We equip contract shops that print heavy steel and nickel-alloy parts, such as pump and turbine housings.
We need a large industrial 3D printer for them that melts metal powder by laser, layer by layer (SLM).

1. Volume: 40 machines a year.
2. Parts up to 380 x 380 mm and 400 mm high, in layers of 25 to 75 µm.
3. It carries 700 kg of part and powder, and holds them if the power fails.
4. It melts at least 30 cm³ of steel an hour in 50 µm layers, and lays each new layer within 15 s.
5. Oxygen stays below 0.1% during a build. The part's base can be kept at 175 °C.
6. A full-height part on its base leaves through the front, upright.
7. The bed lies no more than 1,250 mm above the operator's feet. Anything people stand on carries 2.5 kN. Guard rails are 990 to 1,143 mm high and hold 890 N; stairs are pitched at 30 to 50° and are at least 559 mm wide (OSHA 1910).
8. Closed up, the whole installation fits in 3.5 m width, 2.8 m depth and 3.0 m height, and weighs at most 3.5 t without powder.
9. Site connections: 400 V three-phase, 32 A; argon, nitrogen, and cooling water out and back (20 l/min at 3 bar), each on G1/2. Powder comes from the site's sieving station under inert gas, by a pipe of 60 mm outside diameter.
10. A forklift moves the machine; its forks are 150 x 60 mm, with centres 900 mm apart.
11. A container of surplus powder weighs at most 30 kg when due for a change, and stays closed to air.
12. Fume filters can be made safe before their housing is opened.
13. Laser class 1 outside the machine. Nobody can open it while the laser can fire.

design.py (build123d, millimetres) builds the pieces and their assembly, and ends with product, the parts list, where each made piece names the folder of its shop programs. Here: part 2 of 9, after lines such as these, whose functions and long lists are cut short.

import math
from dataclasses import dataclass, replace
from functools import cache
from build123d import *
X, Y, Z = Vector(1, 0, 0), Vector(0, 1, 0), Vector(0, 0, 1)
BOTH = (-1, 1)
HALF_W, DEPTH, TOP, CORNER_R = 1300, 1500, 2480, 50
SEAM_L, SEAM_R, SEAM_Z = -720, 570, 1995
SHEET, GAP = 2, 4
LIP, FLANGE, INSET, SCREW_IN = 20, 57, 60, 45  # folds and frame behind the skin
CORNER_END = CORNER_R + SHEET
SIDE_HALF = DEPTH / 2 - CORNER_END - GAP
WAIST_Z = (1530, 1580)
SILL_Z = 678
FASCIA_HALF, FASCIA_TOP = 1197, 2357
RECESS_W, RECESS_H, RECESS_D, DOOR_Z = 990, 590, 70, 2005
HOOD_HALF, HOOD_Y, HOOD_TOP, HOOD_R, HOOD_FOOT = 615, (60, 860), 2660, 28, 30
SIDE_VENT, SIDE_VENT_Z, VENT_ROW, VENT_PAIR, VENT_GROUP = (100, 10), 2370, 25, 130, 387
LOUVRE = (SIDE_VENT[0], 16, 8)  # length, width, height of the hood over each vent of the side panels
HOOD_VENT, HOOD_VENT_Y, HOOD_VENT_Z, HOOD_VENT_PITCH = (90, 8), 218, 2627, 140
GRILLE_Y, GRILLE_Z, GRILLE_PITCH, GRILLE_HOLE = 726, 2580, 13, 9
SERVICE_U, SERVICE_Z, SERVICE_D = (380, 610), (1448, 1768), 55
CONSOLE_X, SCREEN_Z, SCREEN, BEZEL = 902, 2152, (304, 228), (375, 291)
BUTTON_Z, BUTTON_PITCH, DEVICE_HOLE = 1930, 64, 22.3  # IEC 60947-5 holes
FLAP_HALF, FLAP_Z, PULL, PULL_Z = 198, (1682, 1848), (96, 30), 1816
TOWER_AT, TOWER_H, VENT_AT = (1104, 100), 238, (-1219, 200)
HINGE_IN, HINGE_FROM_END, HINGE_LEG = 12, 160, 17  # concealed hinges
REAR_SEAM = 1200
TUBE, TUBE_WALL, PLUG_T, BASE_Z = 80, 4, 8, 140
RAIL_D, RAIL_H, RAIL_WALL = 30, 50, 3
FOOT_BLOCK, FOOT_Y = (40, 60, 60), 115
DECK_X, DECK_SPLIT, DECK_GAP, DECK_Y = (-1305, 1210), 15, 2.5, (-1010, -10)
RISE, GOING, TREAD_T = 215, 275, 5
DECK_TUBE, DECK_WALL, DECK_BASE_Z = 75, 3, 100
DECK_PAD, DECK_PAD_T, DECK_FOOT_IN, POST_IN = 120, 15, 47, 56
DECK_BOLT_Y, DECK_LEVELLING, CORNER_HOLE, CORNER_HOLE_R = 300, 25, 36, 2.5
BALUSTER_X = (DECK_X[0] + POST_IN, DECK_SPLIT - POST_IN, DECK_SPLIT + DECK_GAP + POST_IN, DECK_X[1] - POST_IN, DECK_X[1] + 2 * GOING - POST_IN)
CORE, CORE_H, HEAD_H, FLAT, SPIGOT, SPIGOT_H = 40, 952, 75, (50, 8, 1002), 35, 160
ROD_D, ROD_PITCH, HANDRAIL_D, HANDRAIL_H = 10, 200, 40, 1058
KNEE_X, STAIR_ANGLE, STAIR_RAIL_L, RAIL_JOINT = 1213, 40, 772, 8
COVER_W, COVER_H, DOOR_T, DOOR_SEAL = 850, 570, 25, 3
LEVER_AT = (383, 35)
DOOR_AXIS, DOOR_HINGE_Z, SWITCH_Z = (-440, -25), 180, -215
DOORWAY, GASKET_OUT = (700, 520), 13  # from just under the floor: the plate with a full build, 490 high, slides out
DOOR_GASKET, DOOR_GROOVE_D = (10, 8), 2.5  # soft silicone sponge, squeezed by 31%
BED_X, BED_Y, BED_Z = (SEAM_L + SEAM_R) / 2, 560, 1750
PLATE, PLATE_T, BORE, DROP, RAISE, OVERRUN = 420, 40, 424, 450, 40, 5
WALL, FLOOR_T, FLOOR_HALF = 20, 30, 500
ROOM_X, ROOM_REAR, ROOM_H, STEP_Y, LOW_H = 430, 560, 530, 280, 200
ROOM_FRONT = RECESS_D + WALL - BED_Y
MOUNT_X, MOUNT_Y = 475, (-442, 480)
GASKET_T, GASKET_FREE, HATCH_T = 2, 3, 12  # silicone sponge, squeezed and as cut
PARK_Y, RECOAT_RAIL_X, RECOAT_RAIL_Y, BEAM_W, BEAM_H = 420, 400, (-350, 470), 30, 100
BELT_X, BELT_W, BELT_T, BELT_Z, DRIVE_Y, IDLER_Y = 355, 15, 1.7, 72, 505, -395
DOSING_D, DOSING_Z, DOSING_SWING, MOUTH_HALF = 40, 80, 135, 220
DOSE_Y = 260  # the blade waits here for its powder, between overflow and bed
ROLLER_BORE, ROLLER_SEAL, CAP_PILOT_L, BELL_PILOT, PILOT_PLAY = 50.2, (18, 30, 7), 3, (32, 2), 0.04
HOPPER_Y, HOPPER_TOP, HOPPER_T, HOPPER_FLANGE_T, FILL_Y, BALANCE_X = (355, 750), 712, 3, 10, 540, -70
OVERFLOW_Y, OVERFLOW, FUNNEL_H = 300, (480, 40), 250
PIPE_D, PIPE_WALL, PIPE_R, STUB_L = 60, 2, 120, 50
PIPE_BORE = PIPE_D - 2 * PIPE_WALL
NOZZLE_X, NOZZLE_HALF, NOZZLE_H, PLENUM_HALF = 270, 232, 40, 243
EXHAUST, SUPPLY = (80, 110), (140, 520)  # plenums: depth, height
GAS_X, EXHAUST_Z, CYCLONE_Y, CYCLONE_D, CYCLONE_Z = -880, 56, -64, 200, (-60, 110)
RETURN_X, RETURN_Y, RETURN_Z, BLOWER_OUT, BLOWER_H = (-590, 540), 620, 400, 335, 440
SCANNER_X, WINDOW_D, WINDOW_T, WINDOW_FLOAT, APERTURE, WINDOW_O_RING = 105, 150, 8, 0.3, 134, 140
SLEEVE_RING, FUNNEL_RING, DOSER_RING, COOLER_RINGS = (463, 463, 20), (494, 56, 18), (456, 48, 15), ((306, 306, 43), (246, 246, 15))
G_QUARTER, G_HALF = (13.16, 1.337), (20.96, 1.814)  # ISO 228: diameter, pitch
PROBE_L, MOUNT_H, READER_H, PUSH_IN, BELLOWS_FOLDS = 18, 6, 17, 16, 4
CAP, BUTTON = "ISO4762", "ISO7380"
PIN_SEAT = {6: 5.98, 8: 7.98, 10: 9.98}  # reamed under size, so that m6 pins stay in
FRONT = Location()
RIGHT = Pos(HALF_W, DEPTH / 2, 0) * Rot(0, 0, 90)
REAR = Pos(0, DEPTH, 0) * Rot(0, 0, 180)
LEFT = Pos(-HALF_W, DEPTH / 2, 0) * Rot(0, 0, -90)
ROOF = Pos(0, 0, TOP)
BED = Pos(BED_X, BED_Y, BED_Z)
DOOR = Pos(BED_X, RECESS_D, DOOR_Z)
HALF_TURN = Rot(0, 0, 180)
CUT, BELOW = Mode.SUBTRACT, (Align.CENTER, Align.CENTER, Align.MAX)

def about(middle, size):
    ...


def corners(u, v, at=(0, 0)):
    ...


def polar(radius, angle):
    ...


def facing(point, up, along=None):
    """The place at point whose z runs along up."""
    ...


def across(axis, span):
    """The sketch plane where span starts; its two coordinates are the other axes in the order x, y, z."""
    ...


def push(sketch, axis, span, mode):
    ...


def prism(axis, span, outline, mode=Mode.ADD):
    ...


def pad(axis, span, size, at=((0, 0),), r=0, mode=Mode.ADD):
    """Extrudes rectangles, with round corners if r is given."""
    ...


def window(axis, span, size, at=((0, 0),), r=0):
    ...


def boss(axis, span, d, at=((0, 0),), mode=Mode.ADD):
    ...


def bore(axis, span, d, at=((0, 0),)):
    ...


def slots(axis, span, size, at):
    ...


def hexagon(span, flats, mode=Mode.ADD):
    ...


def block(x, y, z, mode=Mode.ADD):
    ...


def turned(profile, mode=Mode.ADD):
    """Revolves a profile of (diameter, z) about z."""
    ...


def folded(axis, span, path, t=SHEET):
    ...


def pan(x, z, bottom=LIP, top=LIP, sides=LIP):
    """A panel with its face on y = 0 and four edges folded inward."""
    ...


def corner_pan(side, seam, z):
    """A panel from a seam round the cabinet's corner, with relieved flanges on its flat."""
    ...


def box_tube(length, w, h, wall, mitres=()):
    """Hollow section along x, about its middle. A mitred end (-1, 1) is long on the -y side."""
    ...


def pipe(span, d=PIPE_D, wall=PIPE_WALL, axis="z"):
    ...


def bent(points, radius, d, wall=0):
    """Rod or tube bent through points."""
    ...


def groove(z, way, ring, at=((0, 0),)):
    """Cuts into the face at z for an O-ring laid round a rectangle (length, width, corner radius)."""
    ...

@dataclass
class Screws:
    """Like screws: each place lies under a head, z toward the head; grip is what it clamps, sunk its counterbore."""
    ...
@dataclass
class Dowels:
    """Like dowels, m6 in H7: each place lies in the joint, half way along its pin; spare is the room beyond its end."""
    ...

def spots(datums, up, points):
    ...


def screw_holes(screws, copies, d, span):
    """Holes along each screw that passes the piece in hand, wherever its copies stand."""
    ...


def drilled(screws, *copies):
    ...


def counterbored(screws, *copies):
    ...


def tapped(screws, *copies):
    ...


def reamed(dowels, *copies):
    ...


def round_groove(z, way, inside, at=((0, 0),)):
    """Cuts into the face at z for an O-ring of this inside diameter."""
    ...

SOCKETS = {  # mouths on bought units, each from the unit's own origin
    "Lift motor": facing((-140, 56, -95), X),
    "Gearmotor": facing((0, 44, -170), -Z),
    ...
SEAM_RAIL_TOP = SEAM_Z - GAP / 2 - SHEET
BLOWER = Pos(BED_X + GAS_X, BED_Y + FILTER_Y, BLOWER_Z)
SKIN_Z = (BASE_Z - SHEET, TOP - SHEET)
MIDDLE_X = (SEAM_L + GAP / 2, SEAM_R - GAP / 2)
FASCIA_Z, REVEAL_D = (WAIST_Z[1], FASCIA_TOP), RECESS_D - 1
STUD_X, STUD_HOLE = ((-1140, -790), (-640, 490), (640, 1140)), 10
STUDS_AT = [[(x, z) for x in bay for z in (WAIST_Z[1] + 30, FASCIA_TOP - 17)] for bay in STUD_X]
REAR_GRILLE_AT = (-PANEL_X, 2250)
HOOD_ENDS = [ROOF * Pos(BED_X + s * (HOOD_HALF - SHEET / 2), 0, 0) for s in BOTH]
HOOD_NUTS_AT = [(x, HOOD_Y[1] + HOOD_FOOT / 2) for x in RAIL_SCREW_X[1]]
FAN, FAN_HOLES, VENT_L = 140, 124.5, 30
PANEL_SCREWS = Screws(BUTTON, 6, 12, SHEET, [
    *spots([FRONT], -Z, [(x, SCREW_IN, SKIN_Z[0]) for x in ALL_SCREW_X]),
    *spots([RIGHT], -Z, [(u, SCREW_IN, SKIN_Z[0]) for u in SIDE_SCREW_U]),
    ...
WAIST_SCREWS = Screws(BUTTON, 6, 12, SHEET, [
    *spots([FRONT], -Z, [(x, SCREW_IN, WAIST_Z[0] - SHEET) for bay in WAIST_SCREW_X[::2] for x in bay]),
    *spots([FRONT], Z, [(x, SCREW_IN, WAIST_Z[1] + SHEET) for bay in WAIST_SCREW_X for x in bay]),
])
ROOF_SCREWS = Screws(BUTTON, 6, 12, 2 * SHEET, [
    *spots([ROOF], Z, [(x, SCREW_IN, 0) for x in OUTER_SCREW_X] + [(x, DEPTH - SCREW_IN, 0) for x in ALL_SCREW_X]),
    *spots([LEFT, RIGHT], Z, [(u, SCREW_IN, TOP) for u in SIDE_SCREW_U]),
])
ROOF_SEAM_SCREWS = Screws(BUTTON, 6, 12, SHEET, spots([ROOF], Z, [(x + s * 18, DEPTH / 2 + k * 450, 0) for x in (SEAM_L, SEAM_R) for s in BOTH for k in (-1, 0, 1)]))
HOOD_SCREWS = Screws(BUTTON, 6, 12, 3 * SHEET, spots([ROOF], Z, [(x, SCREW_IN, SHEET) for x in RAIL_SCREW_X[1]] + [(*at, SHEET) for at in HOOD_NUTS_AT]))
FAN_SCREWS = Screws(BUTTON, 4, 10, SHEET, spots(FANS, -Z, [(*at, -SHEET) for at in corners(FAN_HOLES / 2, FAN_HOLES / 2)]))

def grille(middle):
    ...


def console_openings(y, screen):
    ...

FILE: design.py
def make_console_panel():
    with BuildPart() as panel:
        corner_pan(1, SEAM_R, (WAIST_Z[1], SKIN_Z[1]))
        console_openings((0, SHEET), (BEZEL[0] - 36, BEZEL[1] - 36))
        bore("y", (0, SHEET), STUD_HOLE, STUDS_AT[2])
        drilled(COMPUTER_SCREWS, FRONT)
        drilled(WAIST_SCREWS, FRONT)
        drilled(ROOF_SCREWS, FRONT)
    return panel.part


def make_lower_left_panel():
    with BuildPart() as panel:
        corner_pan(-1, SEAM_L, (SKIN_Z[0], WAIST_Z[0]))
        drilled(PANEL_SCREWS, FRONT)
        drilled(WAIST_SCREWS, FRONT)
    return panel.part


def make_lower_right_panel():
    with BuildPart() as panel:
        corner_pan(1, SEAM_R, (SKIN_Z[0], WAIST_Z[0]))
        drilled(PANEL_SCREWS, FRONT)
        drilled(WAIST_SCREWS, FRONT)
    return panel.part


def make_apron_panel():
    with BuildPart() as panel:
        pan(MIDDLE_X, (SKIN_Z[0], SILL_Z), FLANGE, FLANGE)
        drilled(PANEL_SCREWS, FRONT)
    return panel.part


def make_left_fascia():
    with BuildPart() as fascia:
        block((-FASCIA_HALF, SEAM_L - GAP / 2), (-SHEET, 0), FASCIA_Z)
    return fascia.part


def make_middle_fascia():
    (low, high), face, root = about(DOOR_Z, RECESS_H), -SHEET, 3 * SHEET
    with BuildPart() as fascia:  # sill and head of the door recess are folded from it
        block(MIDDLE_X, (face, 0), FASCIA_Z)
        window("y", (face, 0), (RECESS_W, RECESS_H + 4 * SHEET), [(BED_X, DOOR_Z)])
        folded("x", about(BED_X, RECESS_W - SHEET), [(REVEAL_D, low), (face, low), (face, low - root)])
        folded("x", about(BED_X, RECESS_W - SHEET), [(face, high + root), (face, high), (REVEAL_D, high)])
    return fascia.part


def make_door_reveal():
    with BuildPart() as reveal:
        block(about(0, SHEET), (0, REVEAL_D), about(0, RECESS_H + 4 * SHEET))
    return reveal.part


def make_console_fascia():
    with BuildPart() as fascia:
        block((SEAM_R - GAP / 4, FASCIA_HALF), (-SHEET, 0), FASCIA_Z)
        console_openings((-SHEET, 0), (BEZEL[0] + 3, BEZEL[1] + 3))
    return fascia.part


def make_waist_strip():
    face = INSET - RAIL_H - SHEET
    with BuildPart() as strip:
        folded("z", WAIST_Z, [(-HALF_W, CORNER_END), (-HALF_W, face, 38), (HALF_W, face, 38), (HALF_W, CORNER_END)])
    return strip.part


LOUVRES_AT = [(g * VENT_GROUP + s * VENT_PAIR / 2, SIDE_VENT_Z - k * VENT_ROW) for g in (-1, 0, 1) for s in BOTH for k in range(6)]  # the middle of each slit's lower edge


def vent_pan():
    with BuildPart() as panel:
        pan((-SIDE_HALF, SIDE_HALF), (SEAM_Z + GAP / 2, SKIN_Z[1]), top=FLANGE)
        drilled(ROOF_SCREWS, RIGHT)
    return panel.part


def make_vent_panel():
    length, width, height = LOUVRE
    with BuildPart() as panel:  # its louvres stand outward and open downward
        add(vent_pan())
        for y, mode in ((0, Mode.ADD), (SHEET, CUT)):
            with Locations(*[Pos(u, y, z) * HALF_TURN for u, z in LOUVRES_AT]):
                Wedge(length, height, width, height, 0, length - height, 0, align=(Align.CENTER, Align.MIN, Align.MIN), mode=mode)
    return panel.part


def make_side_panel():
    with BuildPart() as panel:
        pan((-SIDE_HALF, SIDE_HALF), (SKIN_Z[0], SEAM_Z - GAP / 2), FLANGE, FLANGE)
        for s in BOTH:  # room for the feet
            block((s * (DEPTH / 2 - FOOT_Y - 40), s * SIDE_HALF), (LIP - 4, FLANGE), (SKIN_Z[0], BASE_Z), CUT)
        block(SERVICE_U, (0, SHEET), SERVICE_Z, CUT)
        drilled(PANEL_SCREWS, RIGHT)
    return panel.part


def make_rear_left_panel():
    with BuildPart() as panel:
        corner_pan(1, -SEAM_L, SKIN_Z)
        slots("y", (0, SHEET), SIDE_VENT, [(-BLOWER.position.X + s * VENT_PAIR / 2, 300 + k * VENT_ROW) for s in BOTH for k in range(6)])
        drilled(PANEL_SCREWS, REAR)
        drilled(ROOF_SCREWS, REAR)
    return panel.part


def make_rear_corner_panel():
    with BuildPart() as panel:
        corner_pan(-1, -REAR_SEAM, SKIN_Z)
        drilled(PANEL_SCREWS, REAR)
        drilled(ROOF_SCREWS, REAR)
    return panel.part


def make_rear_upper_panel():
    with BuildPart() as panel:
        pan((-REAR_SEAM + GAP / 2, -SEAM_L - GAP / 2), (SEAM_RAIL_TOP, SKIN_Z[1]), FLANGE, FLANGE)
        bore("y", (0, SHEET), GRILLE_HOLE, grille(REAR_GRILLE_AT))
        for screws in (PANEL_SCREWS, ROOF_SCREWS):
            drilled(screws, REAR)
    return panel.part


def roof_end(side, seam):
    edge, end = seam + side * 0.5, side * HALF_W
    prism("z", (-SHEET, 0), [(edge, 0), (end, 0, CORNER_R), (end, DEPTH, CORNER_R), (edge, DEPTH)])
    drilled(ROOF_SCREWS, ROOF)
    drilled(ROOF_SEAM_SCREWS, ROOF)


def make_left_roof():
    with BuildPart() as roof:
        roof_end(-1, SEAM_L)
        bore("z", (-SHEET, 0), 12.5, [VENT_AT])
    return roof.part


def make_right_roof():
    with BuildPart() as roof:
        roof_end(1, SEAM_R)
        bore("z", (-SHEET, 0), DEVICE_HOLE, [TOWER_AT])
    return roof.part


def make_middle_roof():
    with BuildPart() as roof:
        block((SEAM_L + 0.5, SEAM_R - 0.5), (0, DEPTH), (-SHEET, 0))
        window("z", (-SHEET, 0), (2 * HOOD_HALF - 60, HOOD_Y[1] - HOOD_Y[0] - 60), [(BED_X, sum(HOOD_Y) / 2)], r=20)
        bore("z", (-SHEET, 0), PIPE_D + 6, [(BED_X, BED_Y + FILL_Y)])
        bore("z", (-SHEET, 0), DEVICE_HOLE, [STATION_AT])
        bore("z", (-SHEET, 0), 8.7, HOOD_NUTS_AT)
        for screws in (ROOF_SCREWS, ROOF_SEAM_SCREWS, HOOD_SCREWS):
            drilled(screws, ROOF)
    return roof.part


def make_hood():
    (front, rear), top, r = HOOD_Y, HOOD_TOP - TOP, HOOD_R - SHEET
    with BuildPart() as hood:
        folded("x", about(BED_X, 2 * (HOOD_HALF - SHEET)),
               [(rear + HOOD_FOOT, SHEET), (rear, SHEET), (rear, top, r), (front, top, r), (front, SHEET), (front - HOOD_FOOT, SHEET)])
        drilled(HOOD_SCREWS, ROOF)
    return hood.part


def make_hood_end():
    (front, rear), top, x = HOOD_Y, HOOD_TOP - TOP, about(0, SHEET)
    with BuildPart() as end:
        prism("x", x, [(front, 0), (rear, 0), (rear, top, HOOD_R), (front, top, HOOD_R)])
        slots("x", x, HOOD_VENT, [(HOOD_VENT_Y + i * HOOD_VENT_PITCH, HOOD_VENT_Z - TOP - k * VENT_ROW) for i in range(3) for k in range(5)])
        bore("x", x, GRILLE_HOLE, grille((GRILLE_Y, GRILLE_Z - TOP)))
        drilled(FAN_SCREWS, *HOOD_ENDS)
    return end.part


def make_fan():
    with BuildPart() as fan:
        pad("z", (0, 25), (FAN, FAN), r=6)
        bore("z", (0, 25), FAN - 5)
        boss("z", (2, 25), 48)
        pad("z", (22, 25), (FAN - 2, 6))
        pad("z", (22, 25), (6, FAN - 2))
        with Locations(*[Rot(0, 0, k * 360 / 7) * Pos(42, 0, 11) * Rot(30, 0, 0) for k in range(7)]):
            Box(44, 22, 1.5)
        bore("z", (0, 25), FAN_SCREWS.d, corners(FAN_HOLES / 2, FAN_HOLES / 2))
    return fan.part


def make_tower_base():
    with BuildPart() as base:
        turned([(14, -14), (22, -14), (22, 0), (62, 0), (62, 24), (48, 28), (48, 76), (40, 78), (40, TOWER_H - 90), (14, TOWER_H - 90)])
    return base.part


def make_tower_lamp():
    with BuildPart() as lamp:
        boss("z", (TOWER_H - 90, TOWER_H), 44)
        fillet(lamp.edges().sort_by(Axis.Z)[-1], 3)
    return lamp.part


def make_vent_silencer():
    with BuildPart() as vent:
        turned([(0, 38), (12, 38), (14, 34), (14, 6), (12, 6), (12, -18), (9, -18), (9, -VENT_L), (7, -VENT_L), (7, 30), (0, 30)])
        hexagon((0, 6), 17)
        bore("z", (0, 6), 7)
    return vent.part


# ---------------------------------------------------------------- service recess
SERVICE = RIGHT * Pos(sum(SERVICE_U) / 2, SERVICE_D + SHEET, sum(SERVICE_Z) / 2) * HALF_TURN
UNIONS_AT = [(u, z) for z in (115, 70) for u in (-70, -10)]  # nitrogen, argon, water in and out
ISOLATOR_AT, GLAND_AT = (-40, 0), (-60, -118)
ELBOW = Pos(0, 0, -42) * Rot(0, 0, -20) * facing((24, 0, 0), X)  # mouth of a union's swivel elbow


def in_service_box(points, depth=SHEET, up=Y):
    return spots([SERVICE], up, [(u, depth, z) for u, z in points])


def make_service_box():
    with BuildPart() as box:
        pan(*[about(0, b - a + 2 * SHEET) for a, b in (SERVICE_U, SERVICE_Z)], SERVICE_D, SERVICE_D, SERVICE_D)
        bore("y", (0, SHEET), DEVICE_HOLE, [*UNIONS_AT, ISOLATOR_AT])
        bore("y", (0, SHEET), 32.5, [GLAND_AT])
    return box.part


def make_bulkhead_union():
    with BuildPart() as union:
        turned([(0, -26), (22, -26), (22, 8), (26, 8), (26, 42), (0, 42)])
        hexagon((0, 8), 27)
        bore("z", (-26, 42), 10)
        bore("z", (27, 42), G_HALF[0])  # G1/2 port
        bore("z", (-26, -14), G_QUARTER[0])
    return union.part


def make_union_elbow():
    with BuildPart() as elbow:
        turned([(0, -52), (18, -52), (18, -26), (G_QUARTER[0], -26), (G_QUARTER[0], -17), (0, -17)])
        with Locations(ELBOW):
            Cylinder(8.5, 24, align=BELOW)
            Cylinder(6, PUSH_IN, align=BELOW, mode=CUT)
            Cylinder(4, 24, align=BELOW, mode=CUT)
        bore("z", (-47, -17), 9)
    return elbow.part


def make_isolator_handle():
    with BuildPart() as handle:
        pad("z", (0, 6), (64, 64), r=5)
        boss("z", (6, 16), 48)
        pad("z", (16, 36), (14, 56), r=4)
        boss("z", (-14, 0), 22)
    return handle.part


def make_isolator():
    with BuildPart() as switch:
        pad("z", (0, 70), (54, 72), r=3)
        bore("z", (0, 14), 22)
    return switch.part


def make_cable_gland():
    with BuildPart() as gland:
        turned([(0, -12), (32, -12), (32, 8), (38, 8), (38, 36), (28, 44), (0, 44)])
        hexagon((0, 8), 41)
        bore("z", (-12, 44), 19)
    return gland.part


# ---------------------------------------------------------------- service doors
@dataclass
class Leaf:
    """A door on a wall, between the seam at its hinges and the seam at its free edge."""

    wall: Location
    hinged: float
    free: float
    z: tuple
    rail_z: float

    @property
    def way(self):
        return 1 if self.free > self.hinged else -1

    @property
    def size(self):
        return abs(self.free - self.hinged) - GAP, self.z[1] - self.z[0]

    @property
    def place(self):
        return self.wall * Pos((self.hinged + self.free) / 2, 0, sum(self.z) / 2)

    @property
    def hinges(self):
        u, z = -self.way * (self.size[0] / 2 - HINGE_IN), self.size[1] / 2 - HINGE_FROM_END
        return [self.place * facing((u, HINGE_IN, s * z), self.way * Z, self.way * X) for s in BOTH]

    @property
    def catch(self):
        return self.wall * Pos(self.free - self.way * 90, 0, self.rail_z)

    @property
    def lock(self):
        return self.wall * facing(((self.hinged + self.free) / 2, 0, self.rail_z - LOCK_DROP), -Y)


LOCK_DROP = 32
CAM_RAMP = (17, 15)  # length and angle
PIN_WAY = 7  # the flap's hinge pins go in from the sides
FRONT_DOOR_Z, TALL_DOOR_Z = (SILL_Z + 2 * GAP, WAIST_Z[0] - GAP / 2), (SKIN_Z[0], SEAM_RAIL_TOP - GAP / 2)
TALL = (TALL_DOOR_Z, SEAM_RAIL_TOP - RAIL_H)
LEAVES = {
    "front left door": Leaf(FRONT, SEAM_L, BED_X, FRONT_DOOR_Z, WAIST_Z[0]),
    "front right door": Leaf(FRONT, SEAM_R, BED_X, FRONT_DOOR_Z, WAIST_Z[0]),
    "filter door": Leaf(LEFT, -SIDE_HALF - GAP / 2, 0, *TALL),
    "cyclone door": Leaf(LEFT, SIDE_HALF + GAP / 2, 0, *TALL),
    "rear left door": Leaf(REAR, -SEAM_L, -BED_X, *TALL),
    "rear right door": Leaf(REAR, -SEAM_R, -BED_X, *TALL),
    "electrics door": Leaf(REAR, -REAR_SEAM, -SEAM_R, *TALL),
}
DOORS = list(LEAVES.values())
LOCKS = [leaf.lock for leaf in DOORS[2:]]
MAT, MAT_ROOM, MAT_SILL, MAT_Z = (400, 190), 22, 85, -360
AIR_INLET = LEAVES["electrics door"].place * Pos(0, SHEET, MAT_Z)
FLAP = Pos(CONSOLE_X, -SHEET, 0)
FLAP_HINGES = [FLAP * facing((s * (FLAP_HALF - 28), HINGE_IN, FLAP_Z[0] + HINGE_IN), -X, Z) for s in BOTH]
HINGES = [hinge for leaf in DOORS for hinge in leaf.hinges] + FLAP_HINGES
FLAP_BOX, FLAP_BOX_Z = Pos(CONSOLE_X, INSET, 0) * HALF_TURN, (FLAP_Z[0] - 10, FLAP_Z[1] + 6)
CATCHES = [leaf.catch for leaf in DOORS] + [FLAP * Pos(120, 0, FLAP_BOX_Z[1] - SHEET)]
CATCH_SCREWS = Screws(BUTTON, 4, 10, 4, spots(CATCHES, -Z, [(s * 14, SCREW_IN, -4) for s in BOTH]))
CAM_SCREWS = Screws(BUTTON, 6, 12, 3, spots(LOCKS, -Z, [(0, 0, -INSET - 3)]))


def door_leaf(leaf, lock=True):
    pan(about(0, leaf.size[0]), about(0, leaf.size[1]))
    if lock:
        bore("y", (0, SHEET), DEVICE_HOLE, [(0, leaf.rail_z - LOCK_DROP - sum(leaf.z) / 2)])


def make_front_door():
    with BuildPart() as door:
        door_leaf(LEAVES["front left door"], lock=False)
    return door.part


def make_side_door():
    with BuildPart() as door:
        door_leaf(LEAVES["filter door"])
    return door.part


def make_rear_door():
    with BuildPart() as door:
        door_leaf(LEAVES["rear left door"])
    return door.part


def make_electrics_door():
    with BuildPart() as door:
        door_leaf(LEAVES["electrics door"])
        slots("y", (0, SHEET), SIDE_VENT, [(i * VENT_PAIR, MAT_Z + (k - 2.5) * VENT_ROW) for i in (-1, 0, 1) for k in range(6)])
    return door.part


def make_mat_holder():
    side, foot = MAT[0] / 2 + SHEET, MAT[0] / 2 + LIP
    with BuildPart() as holder:  # the mat, which keeps metal dust from the electrics, drops in from above
        folded("z", about(0, 2 * MAT_SILL - 4 * SHEET), [(-foot, 0), (-side, 0), (-side, MAT_ROOM), (side, MAT_ROOM), (side, 0), (foot, 0)])
        folded("x", about(0, MAT[0] - 10), [(MAT_ROOM, 0), (MAT_ROOM, -MAT_SILL), (SHEET, -MAT_SILL)])
        window("y", (MAT_ROOM, MAT_ROOM + SHEET), (SIDE_VENT[0] + 10, 2 * MAT_SILL - 34), [(i * VENT_PAIR, 0) for i in (-1, 0, 1)], r=5)
    return holder.part


def make_filter_mat():
    with BuildPart() as mat:
        pad("y", (0, MAT_ROOM - SHEET), MAT, [(0, MAT[1] / 2 - MAT_SILL)])
    return mat.part


def make_hinge_arm():  # the lug and the door's folded edge stop on its leg at 90 degrees
    leg, foot = LIP - HINGE_IN, INSET - HINGE_IN
    with BuildPart() as arm:
        prism("z", (-5, 5), [(0, -6), (leg + HINGE_LEG, -6, 4), (leg + HINGE_LEG, foot), (-6, foot), (-6, foot - 8), (leg, 20), (leg, 6, 1), (0, 6)])
        boss("z", (-5, 5), 12)
        bore("z", (-5, 5), 6.1)
    return arm.part


def make_hinge_lug():  # welded into the corner of the door's fold
    back, edge = SHEET - HINGE_IN, LIP - HINGE_IN
    with BuildPart() as lug:
        prism("z", (-12, 12), [(back, back, 3), (9, back), (9, edge, 5), (back, edge)])
        block((-7, 9), (back, edge), about(0, 10.8), CUT)
        bore("z", (-12, 12), PIN_SEAT[6])
    return lug.part


def make_door_catch():
    with BuildPart() as catch:
        prism("x", (-22, 22), [(55, 0), (30, 0), (30, -10), (SHEET, -10), (SHEET, -24), (36, -24), (36, -4), (55, -4)])
        drilled(CATCH_SCREWS, CATCHES[0])
    return catch.part


def make_lock_housing():
    with BuildPart() as housing:
        turned([(12.1, -50), (22, -50), (22, 0), (28, 0), (26, 4), (17.1, 4), (17.1, -6), (12.1, -6)])
    return housing.part


def make_lock_spindle():
    with BuildPart() as spindle:
        turned([(0, -INSET), (12, -INSET), (12, -6), (17, -6), (17, -2), (0, -2)])
        pad("z", (-2, 4), (8, 8))
        pad("z", (-INSET - 2.8, -INSET), (8, 8))
        bore("z", (-INSET - 3, -INSET + 11), CAM_SCREWS.d)
    return spindle.part


def make_lock_cam():  # its ramp draws the door shut
    run, rise = polar(*CAM_RAMP)
    with BuildPart() as cam:
        folded("y", (-10, LOCK_DROP + 16), [(10 + run, -INSET - rise), (10, -INSET), (-10, -INSET)], 3)
        window("z", (-INSET - 3, -INSET), (8.1, 8.1))
    return cam.part


# ---------------------------------------------------------------- console
COMPUTER = Pos(CONSOLE_X, 0, SCREEN_Z)
COMPUTER_SCREWS = Screws(BUTTON, 4, 6, SHEET, spots([COMPUTER], Y, [(x, SHEET, z) for x, z in corners(BEZEL[0] / 2 - 8, BEZEL[1] / 2 - 8)]))


def on_console(points, depth, up=-Y):
    return spots([FRONT], up, [(x, depth, z) for x, z in points])


def make_panel_computer():
    with BuildPart() as computer:
        pad("y", (-6, 0), BEZEL, r=2)
        chamfer(computer.faces().sort_by(Axis.Y)[0].edges(), 1)
        pad("y", (0, 55), (BEZEL[0] - 38, BEZEL[1] - 38), r=3)
        window("y", (-6, -3), (SCREEN[0] + 3, SCREEN[1] + 3))
        bore("y", (-5, 0), COMPUTER_SCREWS.d, corners(BEZEL[0] / 2 - 8, BEZEL[1] / 2 - 8))
    return computer.part


def make_screen():
    with BuildPart() as screen:
        pad("y", (-5, -3), SCREEN)
    return screen.part


def make_push_button():
    with BuildPart() as button:
        turned([(0, -42), (22, -42), (22, 0), (38, 0), (38, 4), (32, 8), (25, 8), (25, 6), (22, 6), (22, 8), (0, 9)])
    return button.part


def make_emergency_stop():
    with BuildPart() as button:
        turned([(0, -48), (22, -48), (22, 0), (29, 0), (29, 9), (20, 9), (20, 16), (36, 16), (36, 24), (26, 29), (0, 30)])
    return button.part


def make_stop_guard():
    with BuildPart() as guard:
        pipe((0, 6), 84, 8)
        for s in BOTH:
            block((s * 28, s * 42), (-13, 13), (0, 6), CUT)
        boss("z", (0, 2), 50)
        pad("z", (0, 2), (8, 72))
        bore("z", (0, 2), DEVICE_HOLE)
    return guard.part


def make_keyboard_flap():
    with BuildPart() as flap:
        pan((-FLAP_HALF, FLAP_HALF), FLAP_Z)
        window("y", (0, SHEET), PULL, [(0, PULL_Z)], r=2)
        bore("x", (-FLAP_HALF, FLAP_HALF), PIN_WAY, [(HINGE_IN, FLAP_Z[0] + HINGE_IN)])
    return flap.part


def make_flap_pull():
    with BuildPart() as pull:
        pad("y", (-1, 0), (PULL[0] + 6, PULL[1] + 6), r=3)
        pad("y", (0, 16), PULL, r=2)
        window("y", (-1, 14), (PULL[0] - 4, PULL[1] - 4), r=2)
    return pull.part


def make_keyboard():
    with BuildPart() as keyboard:
        pad("y", (0, 10), (290, 100), r=4)
        pad("y", (10, 13), (16, 16), [((i - 6.5) * 19, (k - 2) * 19) for i in range(14) for k in range(5)])
    return keyboard.part


def make_keyboard_box():
    depth = INSET - SHEET
    with BuildPart() as box:
        pan(about(0, 2 * FLAP_HALF + 12), FLAP_BOX_Z, depth, depth, depth)
        bore("y", (0, SHEET), 20, [(0, FLAP_Z[0] + 30)])
        bore("x", about(0, 2 * FLAP_HALF + 12), PIN_WAY, [(INSET + SHEET - HINGE_IN, FLAP_Z[0] + HINGE_IN)])
        tapped(CATCH_SCREWS, FLAP_BOX)
    return box.part


# ================================================================ platform
DECK_W, DECK_MID = DECK_Y[1] - DECK_Y[0], sum(DECK_Y) / 2
DECK_LINES = (DECK_Y[0] + DECK_TUBE / 2, DECK_Y[1] - DECK_TUBE / 2)
LEFT_DECK, RIGHT_DECK = (DECK_X[0], DECK_SPLIT), (DECK_SPLIT + DECK_GAP, DECK_X[1])
UPPER_STEP, LOWER_STEP = (DECK_X[1], DECK_X[1] + GOING), (DECK_X[1] + GOING, DECK_X[1] + 2 * GOING)
STAIR_BASE = (RIGHT_DECK[0], LOWER_STEP[1])
SOLE_TOP, DECK_TOP = DECK_BASE_Z + DECK_TUBE, 3 * RISE
LOW_TUBE = RISE - SOLE_TOP
UPRIGHT_H, STEP_UPRIGHT_H = DECK_TOP - DECK_TUBE - SOLE_TOP, 2 * RISE - DECK_TUBE - SOLE_TOP
INFILL_IN = 2 * DECK_WALL
DECK_FACE = DECK_TOP + TREAD_T
STAIR_SLOPE = math.tan(math.radians(STAIR_ANGLE))
STAIR_FALL = (BALUSTER_X[4] - KNEE_X) * STAIR_SLOPE - 2 * RISE  # of the rods at the stair post, against its foot
DOWNSTAIRS = Vector(1, 0, -STAIR_SLOPE).normalized()
ROD_Z = [k * ROD_PITCH for k in (1, 2, 3, 4)]
ROD_RUN, ROD_BEND = BALUSTER_X[4] + FLAT[0] / 2 + 3 - KNEE_X, 2 * ROD_D
STAIR_ROD_LINE = [(BALUSTER_X[2] - FLAT[0] / 2 - KNEE_X, 0, 0), (0, 0, 0), (ROD_RUN, 0, -ROD_RUN * STAIR_SLOPE)]


def length_of(span):
    return span[1] - span[0]


def lengthwise(span, top, height=DECK_TUBE):
    """A front and a rear tube, each with its long side outward."""
    return [Pos(sum(span) / 2, y, top - height / 2) * Rot(turn, 0, 0) for y, turn in zip(DECK_LINES, (0, 180))]


def endwise(edge, side, top, height=DECK_TUBE):
    return Pos(edge - side * DECK_TUBE / 2, DECK_MID, top - height / 2) * Rot(0, 0, side * 90)


def uprights(edges, height):
    return [Pos(x - side * DECK_TUBE / 2, y, SOLE_TOP + height / 2) * Rot(0, 90, 0) for x, side in edges for y in DECK_LINES]


def infill(span):
    return Pos(sum(span) / 2, DECK_Y[0] + INFILL_IN, SOLE_TOP)


END_TUBES = [endwise(DECK_X[0], -1, SOLE_TOP), endwise(DECK_X[0], -1, DECK_TOP), endwise(LOWER_STEP[1], 1, SOLE_TOP),
             endwise(DECK_X[1], 1, DECK_TOP), endwise(UPPER_STEP[1], 1, 2 * RISE)]
JOINING_TUBES = [endwise(x, side, top) for x, side in ((LEFT_DECK[1], 1), (RIGHT_DECK[0], -1)) for top in (SOLE_TOP, DECK_TOP)]
JOISTS = [*[endwise(span[0] + k * length_of(span) / 3 + DECK_TUBE / 2, 1, DECK_TOP) for span in (LEFT_DECK, RIGHT_DECK) for k in (1, 2)],
          endwise(UPPER_STEP[0], -1, 2 * RISE)]
DECK_UPRIGHTS = uprights([*zip(LEFT_DECK, BOTH), *zip(RIGHT_DECK, BOTH)], UPRIGHT_H)
DECK_FEET = [Pos(span[i] + (1 - 2 * i) * DECK_FOOT_IN, DECK_Y[j] + (1 - 2 * j) * DECK_FOOT_IN, 0) * Rot(0, 0, turn)
             for span in (LEFT_DECK, STAIR_BASE) for i, j, turn in ((0, 0, 0), (1, 0, 90), (1, 1, 180), (0, 1, 270))]
BALUSTERS = [Pos(BALUSTER_X[0], DECK_LINES[1], DECK_FACE) * Rot(0, 0, -90), *[Pos(x, DECK_LINES[0], DECK_FACE) for x in BALUSTER_X[:4]]]
STAIR_BALUSTER = Pos(BALUSTER_X[4], DECK_LINES[0], RISE + TREAD_T)
ALL_BALUSTERS = [*BALUSTERS, STAIR_BALUSTER]
SPIGOTS = [post * Pos(-0.5, 0, -TREAD_T) for post in ALL_BALUSTERS]
RAIL_CORNER = Pos(BALUSTER_X[0], DECK_LINES[0], DECK_FACE + HANDRAIL_H)
RAIL_KNEE = Pos(KNEE_X, DECK_LINES[0], DECK_FACE + HANDRAIL_H)
STAIR_RAIL = RAIL_KNEE * Rot(0, STAIR_ANGLE, 0)
SIDE_RAIL_L = DECK_Y[1] - DECK_LINES[0] - 5
PLUG_D = HANDRAIL_D - 2 * SHEET - 0.3  # the rail's fittings are bonded in
DECK_BOLTS = Screws(CAP, 12, 45, 2 * DECK_WALL + DECK_GAP, spots(
    [FRONT], -X, [(DECK_SPLIT - DECK_WALL, DECK_MID + s * DECK_BOLT_Y, top - DECK_TUBE / 2) for s in BOTH for top in (SOLE_TOP, DECK_TOP)]))
POST_SCREWS = Screws(BUTTON, 8, 16, SHEET, spots(ALL_BALUSTERS, -X, [(-CORE / 2, 0, z) for z in (35, 130)]))


def deck_tube(length, mitres=(), height=DECK_TUBE, end_tube=False):
    from_end, from_edge = (DECK_TUBE / 2, POST_IN) if end_tube else (POST_IN, DECK_TUBE / 2)
    with BuildPart() as tube:
        box_tube(length, DECK_TUBE, height, DECK_WALL, mitres)
        for end in mitres:  # each corner has a square hole through both walls, for a post's spigot or a foot's stud
            window("z", about(0, height), (CORNER_HOLE, CORNER_HOLE), [(end * (length / 2 - from_end), from_edge - DECK_TUBE / 2)], r=CORNER_HOLE_R)
    return tube.part


def make_left_deck_beam():
    return deck_tube(length_of(LEFT_DECK), BOTH)


def make_right_deck_beam():
    return deck_tube(length_of(RIGHT_DECK), BOTH)


def make_stair_sole_beam():
    return deck_tube(length_of(STAIR_BASE), BOTH)


def make_deck_end_tube():
    return deck_tube(DECK_W, BOTH, end_tube=True)


def make_deck_joining_tube():
    with BuildPart() as tube:
        add(make_deck_end_tube())
        drilled(DECK_BOLTS, *JOINING_TUBES)
        bore("y", (0, DECK_TUBE / 2), 25, [(s * DECK_BOLT_Y, 0) for s in BOTH])  # for the socket wrench
    return tube.part


def make_deck_joist():
    return deck_tube(DECK_W - 2 * DECK_TUBE)


def make_deck_upright():
    return deck_tube(UPRIGHT_H)


def make_step_upright():
    return deck_tube(STEP_UPRIGHT_H)


def make_step_beam():
    return deck_tube(GOING, [1])


def make_low_step_beam():
    return deck_tube(GOING, [1], LOW_TUBE)


def make_low_step_nose():
    return deck_tube(DECK_W, BOTH, LOW_TUBE, end_tube=True)


def make_low_step_joist():
    return deck_tube(DECK_W - 2 * DECK_TUBE, height=LOW_TUBE)


def deck_sheet(width, height):
    with BuildPart() as sheet:
        block(about(0, width), (0, SHEET), (0, height))
    return sheet.part


def make_left_infill():
    return deck_sheet(length_of(LEFT_DECK) - 2 * DECK_TUBE, UPRIGHT_H)


def make_right_infill():
    return deck_sheet(length_of(RIGHT_DECK) - 2 * DECK_TUBE, UPRIGHT_H)


def make_step_infill():
    return deck_sheet(GOING - DECK_TUBE, STEP_UPRIGHT_H)


def make_end_infill():
    return deck_sheet(DECK_W - 2 * DECK_TUBE, UPRIGHT_H)


def make_riser():
    return deck_sheet(DECK_W, RISE)


def tread(span, posts):
    """A plate over span, from the middle of the platform's width, with holes for the spigots."""
    with BuildPart() as plate:
        pad("z", (0, TREAD_T), (length_of(span), DECK_W), [(length_of(span) / 2, 0)], r=2)
        window("z", (0, TREAD_T), (SPIGOT + 2, SPIGOT + 2), [(p.position.X - span[0], p.position.Y - DECK_MID) for p in posts])
    return plate.part


def make_left_deck_plate():
    return tread(LEFT_DECK, BALUSTERS[:3])


def make_right_deck_plate():
    return tread(RIGHT_DECK, BALUSTERS[3:])

def make_lower_tread():
    return tread((LOWER_STEP[0] + SHEET, LOWER_STEP[1]), [STAIR_BALUSTER])


def make_upper_tread():
    with BuildPart() as plate:  # folded up as the top riser
        folded("y", about(0, DECK_W), [(0, RISE - DECK_TUBE), (0, 0), (GOING + SHEET, 0)], TREAD_T)
    return plate.part


def make_deck_foot_plate():
    with BuildPart() as plate:
        pad("z", (-DECK_PAD_T, 0), (DECK_PAD, DECK_PAD), [(DECK_PAD / 2 - DECK_FOOT_IN,) * 2], r=3)
        bore("z", (-DECK_PAD_T, 0), 16)
        bore("z", (-DECK_PAD_T, 0), 18, [(50, 50)])  # clear of the tubes, for an M12 rod into a floor anchor
    return plate.part


def make_deck_foot():  # it has no locknut: a nylon patch on its thread keeps it set
    with BuildPart() as foot:
        turned([(0, 0), (60, 0), (60, 5), (26, 32), (16, 36), (16, DECK_BASE_Z + DECK_LEVELLING), (0, DECK_BASE_Z + DECK_LEVELLING)])
    return foot.part


def make_post_spigot():
    with BuildPart() as spigot:  # welded into the upper and the lower wall of the deck's tube
        pad("z", (-DECK_TUBE, SPIGOT_H), (SPIGOT, SPIGOT), r=2)
        tapped(POST_SCREWS, SPIGOTS[1])
    return spigot.part


def post_core(rod_way, fall):
    with BuildPart() as core:
        pad("z", (0, CORE_H), (CORE, CORE), r=2 * SHEET)
        window("z", (0, CORE_H), (CORE - 2 * SHEET, CORE - 2 * SHEET), r=SHEET)
        with Locations(*[facing((0, 0, z - fall), rod_way) for z in ROD_Z]):
            Cylinder(ROD_D / 2 + 0.1, 2 * CORE, mode=CUT)
        drilled(POST_SCREWS, BALUSTERS[1])
    return core.part


def make_post_core():
    return post_core(X, 0)


def make_stair_post_core():
    return post_core(DOWNSTAIRS, STAIR_FALL)


def make_post_flat():
    with BuildPart() as flat:
        pad("z", (0, FLAT[2]), FLAT[:2])
    return flat.part


def post_head(angle, fall):
    seat = Pos(0, 0, HANDRAIL_H - CORE_H - fall) * Rot(0, angle, 0) * Pos(0, 0, -HANDRAIL_D / 2)
    with BuildPart() as head:
        pad("z", (0, HEAD_H), (CORE, CORE), r=2 * SHEET)
        boss("z", (HEAD_H, HEAD_H + 40), 16)
        split(bisect_by=Plane(seat), keep=Keep.BOTTOM)
    return head.part


def make_post_head():
    return post_head(0, 0)


def make_stair_post_head():
    return post_head(STAIR_ANGLE, STAIR_FALL)


def handrail(axis, span, mitre):
    """Tube from its mitre at the origin; mitre is the normal of the cut, toward the tube."""
    with BuildPart() as rail:
        pipe(span, HANDRAIL_D, SHEET, axis)
        split(bisect_by=Plane(origin=(0, 0, 0), z_dir=mitre))
    return rail.part


def make_side_handrail():
    return handrail("y", (-HANDRAIL_D, SIDE_RAIL_L), Y - X)


def make_left_handrail():
    return handrail("x", (-HANDRAIL_D, DECK_SPLIT - RAIL_JOINT / 2 - BALUSTER_X[0]), X - Y)


def make_right_handrail():
    return handrail("x", (DECK_SPLIT + RAIL_JOINT / 2 - KNEE_X, HANDRAIL_D), -X - DOWNSTAIRS)


def make_stair_handrail():
    return handrail("x", (-HANDRAIL_D, STAIR_RAIL_L), X.rotate(Axis.Y, -STAIR_ANGLE / 2))


def make_handrail_joint():
    with BuildPart() as joint:
        turned([(0, -20), (PLUG_D, -20), (PLUG_D, 0), (HANDRAIL_D + 2, 0), (HANDRAIL_D + 2, RAIL_JOINT), (0, RAIL_JOINT)])
    return joint.part


def make_handrail_cap():
    with BuildPart() as cap:
        turned([(32, -12), (PLUG_D, -12), (PLUG_D, 0), (HANDRAIL_D, 0), (HANDRAIL_D, 2), (HANDRAIL_D - 4, 4), (0, 4), (0, 1), (32, 1)])
    return cap.part


def make_front_rod():
    with BuildPart() as rod:
        boss("x", (-CORE / 2, BALUSTER_X[1] - BALUSTER_X[0] + FLAT[0] / 2), ROD_D)
    return rod.part


def make_side_rod():
    with BuildPart() as rod:
        boss("y", (CORE / 2 + FLAT[1], length_of(DECK_LINES) + FLAT[0] / 2), ROD_D)
    return rod.part


def make_stair_rod():
    with BuildPart() as rod:
        bent(STAIR_ROD_LINE, ROD_BEND, ROD_D)
    return rod.part


# ================================================================ process chamber
OUTER_X = ROOM_X + WALL
ROOF_Z = ROOM_H + WALL
HATCH_Z = (-FLOOR_T, LOW_H + WALL)
SIDES = [BED * HALF_TURN, BED]  # left, right
PLENUMS, PLENUM_END_Y = [side * Pos(OUTER_X, 0, 0) for side in SIDES], PLENUM_HALF + SHEET / 2
OVERFLOWS = [BED * turn * Pos(0, -OVERFLOW_Y, -FLOOR_T) for turn in (Location(), HALF_TURN)]  # front, rear
WINDOWS = [side * facing((SCANNER_X, 0, ROOM_H), -Z) for side in SIDES]  # under the roof: the glass is changed through the door
WINDOW_NEST, WINDOW_RING_T, SHROUD_D, SHROUD_WALL, SHROUD_SEAT = 2, 8, 150, 5, 2
ROOF_PORTS = {  # thread, places
    "oxygen": (18, [(-290, -370), (-220, -370)]),
    "pressure": (22, [(-150, -370)]),
    "argon": (22, [(380, -370), (BALANCE_X, 230)]),  # purge, balance hose of the hopper
    "vent": (22, [(-380, -370)]),
    "lamp": (30, [(s * 200, -270) for s in BOTH]),
    "camera": (30, [(0, -270)]),
    "relief": (30, [(-380, -280)]),
    "trough": (30, [(100, -DOSE_Y)]),  # looks down on the powder in the recoater's trough while that waits at the front
}
CHAMBER_SCREWS = Screws(CAP, 12, 45, FLOOR_T, spots([BED], Z, [(s * MOUNT_X, y, 0) for s in BOTH for y in MOUNT_Y]))
HATCH_SCREWS = Screws(CAP, 6, 25, HATCH_T + GASKET_T, spots([BED], Y, [(x, ROOM_REAR + GASKET_T + HATCH_T, z) for x, z in (
    *[((k - 2.5) * 168, z) for k in range(6) for z in (-FLOOR_T / 2, LOW_H + WALL / 2)], *[(s * (ROOM_X + WALL / 2), 125) for s in BOTH])]))
NOZZLE_SCREWS = Screws(BUTTON, 5, 10, SHEET, spots(SIDES, Z, [(NOZZLE_X + 55, s * (NOZZLE_HALF + 11), SHEET) for s in BOTH]))
FEED_THROUGH_AT, BAFFLE_Z = (-300, 210), 250
FEED_THROUGH = BED * facing((OUTER_X, *FEED_THROUGH_AT), X)


def in_roof(port):
    return spots([BED], Z, [(*at, ROOF_Z) for at in ROOF_PORTS[port][1]])


def make_chamber_floor():
    z = (-FLOOR_T, 0)
    with BuildPart() as floor:
        block((-FLOOR_HALF, FLOOR_HALF), (ROOM_FRONT, ROOM_REAR), z)
        window("z", z, (BORE, BORE), r=BORE_CORNER_R)
        window("z", z, OVERFLOW, [(0, s * OVERFLOW_Y) for s in BOTH], r=10)
        groove(-FLOOR_T, 1, SLEEVE_RING)
        groove(-FLOOR_T, 1, FUNNEL_RING, [(0, s * OVERFLOW_Y) for s in BOTH])
        bore("z", z, 16, corners(MOUNT_X, 340))  # M16 for eye bolts
        drilled(CHAMBER_SCREWS, BED)
        counterbored(SLEEVE_TOP_SCREWS, BED)
        reamed(SLEEVE_PINS.heads, BED)
        reamed(BEAM_PINS.shanks, BED)
        for screws in (NOZZLE_SCREWS, BEAM_SCREWS, FUNNEL_SCREWS, HATCH_SCREWS):
            tapped(screws, BED)
    return floor.part


def side_wall(x):
    step = STEP_Y + WALL
    prism("x", x, [(ROOM_FRONT, 0), (ROOM_REAR, 0), (ROOM_REAR, LOW_H), (step, LOW_H), (step, ROOM_H), (ROOM_FRONT, ROOM_H)])
    window("x", x, (2 * NOZZLE_HALF - 14, 26), [(0, 23)], r=8)
    tapped(HATCH_SCREWS, BED)
    tapped(RAIL_HOOD_SCREWS, BED)


def make_chamber_left_wall():
    with BuildPart() as wall:
        side_wall((-OUTER_X, -ROOM_X))
    return wall.part


def make_chamber_right_wall():
    x = (ROOM_X, OUTER_X)
    with BuildPart() as wall:
        side_wall(x)
        bore("x", x, 12, [(k * 30, ROOM_H - 30) for k in range(-5, 6)])  # jets that sweep the windows
        bore("x", x, 17, [(DRIVE_Y, BELT_Z)])
        bore("x", (OUTER_X - BELL_PILOT[1] - SHAFT_SEAL[2] - 1, OUTER_X), SHAFT_SEAL[1], [(DRIVE_Y, BELT_Z)])
        bore("x", (OUTER_X - BELL_PILOT[1] - 1, OUTER_X), BELL_PILOT[0], [(DRIVE_Y, BELT_Z)])
        bore("x", x, 20, [FEED_THROUGH_AT])  # M20 x 1.5
        tapped(RECOATER_MOTOR_SCREWS, BED)
    return wall.part


def make_chamber_front_wall():
    with BuildPart() as wall:
        pad("y", (0, WALL), (RECESS_W + 40, RECESS_H + 14))
        window("y", (0, WALL), DOORWAY, r=25)
        bore("y", (0, WALL), 22, [((DOOR_SWITCH * SOCKETS["Door switch"]).position.X - BED_X + BOLT_THROW / 2, SWITCH_Z)])
        for screws in (HINGE_BLOCK_SCREWS, KEEPER_SCREWS, DOOR_SWITCH_SCREWS):
            tapped(screws, DOOR)
    return wall.part


def make_chamber_step_wall():
    with BuildPart() as wall:
        block((-ROOM_X, ROOM_X), (STEP_Y, STEP_Y + WALL), (LOW_H, ROOM_H))
    return wall.part


def make_chamber_roof():
    at, seat = [(s * SCANNER_X, 0) for s in BOTH], ROOM_H + WINDOW_T - WINDOW_NEST
    with BuildPart() as roof:
        block((-OUTER_X, OUTER_X), (ROOM_FRONT, STEP_Y + WALL), (ROOM_H, ROOF_Z))
        bore("z", (ROOM_H, seat + WINDOW_FLOAT), WINDOW_D + 0.6, at)  # the glass bears on its O-ring, clear of the steel
        round_groove(seat, 1, WINDOW_O_RING, at)
        bore("z", (ROOF_Z - SHROUD_SEAT, ROOF_Z), SHROUD_D + 0.6, at)
        bore("z", (ROOM_H, ROOF_Z), APERTURE, at)
        for thread_d, places in ROOF_PORTS.values():
            bore("z", (ROOM_H, ROOF_Z), thread_d, places)
        tapped(WINDOW_SCREWS, BED)
        tapped(BENCH_SCREWS, BED)
    return roof.part


def make_chamber_low_roof():
    z = (LOW_H, LOW_H + WALL)
    with BuildPart() as roof:
        block((-OUTER_X, OUTER_X), (STEP_Y + WALL, ROOM_REAR), z)
        window("z", z, (2 * MOUTH_HALF, 28), [(0, PARK_Y)], r=8)
        tapped(DOSER_SCREWS, BED)
        tapped(HATCH_SCREWS, BED)
    return roof.part


def plenum_shell(depth, height):
    folded("y", (-PLENUM_HALF, PLENUM_HALF), [(0, SHEET), (depth, SHEET), (depth, height), (0, height)])


def plenum_end(depth, height):
    prism("y", about(0, SHEET), [(0, SHEET), (depth, SHEET, 2 * SHEET), (depth, height, 2 * SHEET), (0, height)])


def make_exhaust_plenum():
    with BuildPart() as plenum:
        plenum_shell(*EXHAUST)
        bore("x", (0, EXHAUST[0]), PIPE_BORE, [(0, EXHAUST_Z)])
    return plenum.part


def make_exhaust_plenum_end():
    with BuildPart() as end:
        plenum_end(*EXHAUST)
    return end.part


def make_supply_plenum():
    with BuildPart() as plenum:
        plenum_shell(*SUPPLY)
    return plenum.part


def make_supply_plenum_end():
    with BuildPart() as end:
        plenum_end(*SUPPLY)
    return end.part


def make_supply_plenum_inlet():
    with BuildPart() as end:
        plenum_end(*SUPPLY)
        bore("y", about(0, SHEET), PIPE_BORE, [(RETURN_X[1] - OUTER_X, RETURN_Z)])
    return end.part


def make_supply_baffle():
    depth, z = SUPPLY[0] - SHEET, (BAFFLE_Z, BAFFLE_Z + SHEET)
    with BuildPart() as baffle:  # spreads the flow over the nozzle's width
        block((0, depth), (-PLENUM_HALF, PLENUM_HALF), z)
        bore("z", z, 10, [(depth / 2 + (i - 1.5) * 30, j * 30) for i in range(4) for j in range(-7, 8)])
    return baffle.part


def make_gas_nozzle():
    half, foot = NOZZLE_HALF, NOZZLE_HALF + 20
    with BuildPart() as nozzle:
        folded("x", (NOZZLE_X, ROOM_X), [(foot, SHEET), (half, SHEET), (half, NOZZLE_H), (-half, NOZZLE_H), (-half, SHEET), (-foot, SHEET)])
        drilled(NOZZLE_SCREWS, BED)
    return nozzle.part


def make_rear_hatch():
    with BuildPart() as hatch:
        pad("y", (ROOM_REAR + GASKET_T, ROOM_REAR + GASKET_T + HATCH_T), (2 * OUTER_X, length_of(HATCH_Z)), [(0, sum(HATCH_Z) / 2)], r=5)
        drilled(HATCH_SCREWS, BED)
    return hatch.part


def make_hatch_gasket():
    y = (ROOM_REAR, ROOM_REAR + GASKET_FREE)
    with BuildPart() as gasket:
        block((-OUTER_X, OUTER_X), y, HATCH_Z)
        block((-ROOM_X, ROOM_X), y, (0, LOW_H), CUT)
        drilled(HATCH_SCREWS, BED)
    return gasket.part


# ================================================================ chamber door, from the middle of the doorway
DOOR_FACE, GASKET_BED = -DOOR_SEAL - DOOR_T, -DOOR_SEAL - DOOR_GROOVE_D
COVER, COVER_D = DOOR * Pos(0, -RECESS_D - SHEET, 0), 66
DOOR_HINGES = [DOOR * Pos(*DOOR_AXIS, s * DOOR_HINGE_Z) for s in BOTH]
LEAF_Y = (DOOR_FACE - DOOR_AXIS[1] - 12, DOOR_FACE - DOOR_AXIS[1])
LEVER = DOOR * facing((LEVER_AT[0], DOOR_FACE, LEVER_AT[1]), -Y)  # x right, y up, z out of the door
CAM_T, CAM_W, CAM_L = 8, 20, 60
LEVER_STOP = Dowels(8, 24, [LEVER * Pos(-CAM_W / 2 - 4, 45, -6)])
DOOR_SWITCH = DOOR * facing((COVER_W / 2 + 17, 0, SWITCH_Z), -Y)
SWITCH_TARGET, TARGET = DOOR * facing((COVER_W / 2 - 13, DOOR_FACE + DOOR_T / 2, SWITCH_Z), X), (22, 72, 13)
HINGE_BLOCK_SCREWS = Screws(CAP, 8, 20, 10, spots(DOOR_HINGES, -Y, [(-38, -DOOR_AXIS[1] - 10, s * 28) for s in BOTH]))
HINGE_LEAF_SCREWS = Screws(CAP, 8, 20, 7, spots(DOOR_HINGES, -Y, [(x, LEAF_Y[1] - 7, 0) for x in (36, 64)]), sunk=5)
COVER_SCREWS = Screws(BUTTON, 4, 10, SHEET, [place for s in BOTH for place in spots([DOOR], s * Z, [(k * 300, -16, s * COVER_H / 2) for k in (-1, 0, 1)])])
KEEPER_SCREWS = Screws(CAP, 8, 20, 10, spots([LEVER], Z, [(70, s * 30, DOOR_FACE + 10) for s in BOTH]))
BOLT_D, BOLT_X, BOLT_COLLAR, BOLT_THROW, BOLT_AT = 8, (-24, 10), (12, 4), 11, [(0, -DOOR_FACE - DOOR_T / 2)]
DOOR_SWITCH_SCREWS = Screws(CAP, 4, 16, 8, spots([DOOR_SWITCH], Z, [(0, s * 39, 8) for s in BOTH]), sunk=22)
TARGET_SCREWS = Screws(CAP, 4, 16, 8, spots([SWITCH_TARGET], Z, [(0, s * 27, 8) for s in BOTH]), sunk=5)


def gasket_track(y, width, mode):
    with BuildSketch(across("y", y)) as track:
        RectangleRounded(*[side + 2 * GASKET_OUT + width for side in DOORWAY], 25 + GASKET_OUT + width / 2)
        RectangleRounded(*[side + 2 * GASKET_OUT - width for side in DOORWAY], 25 + GASKET_OUT - width / 2, mode=CUT)
    push(track, "y", y, mode)


def make_door_plate():
    with BuildPart() as plate:
        pad("y", (DOOR_FACE, -DOOR_SEAL), (COVER_W - 2 * SHEET - 1, COVER_H - 2 * SHEET), r=3)
        gasket_track((GASKET_BED, -DOOR_SEAL), DOOR_GASKET[0] + 1, CUT)
        bore("y", (DOOR_FACE, DOOR_FACE + 18), 8, [LEVER_AT])
        screw_holes(LEVER_STOP, [DOOR], PIN_SEAT[LEVER_STOP.d], about(0, LEVER_STOP.length))
        window("y", (DOOR_FACE, 0), (2 * TARGET[2], TARGET[1] + 14), [(COVER_W / 2, SWITCH_Z)], r=6)
        bore("z", (COVER_H / 2 - 26, COVER_H / 2), 10, [(s * 150, DOOR_FACE + DOOR_T / 2) for s in BOTH])  # M10 for eye bolts
        for screws in (HINGE_LEAF_SCREWS, COVER_SCREWS, TARGET_SCREWS):
            tapped(screws, DOOR)
    return plate.part


def make_door_gasket():
    with BuildPart() as gasket:
        gasket_track((GASKET_BED, GASKET_BED + DOOR_GASKET[1]), DOOR_GASKET[0], Mode.ADD)
    return gasket.part
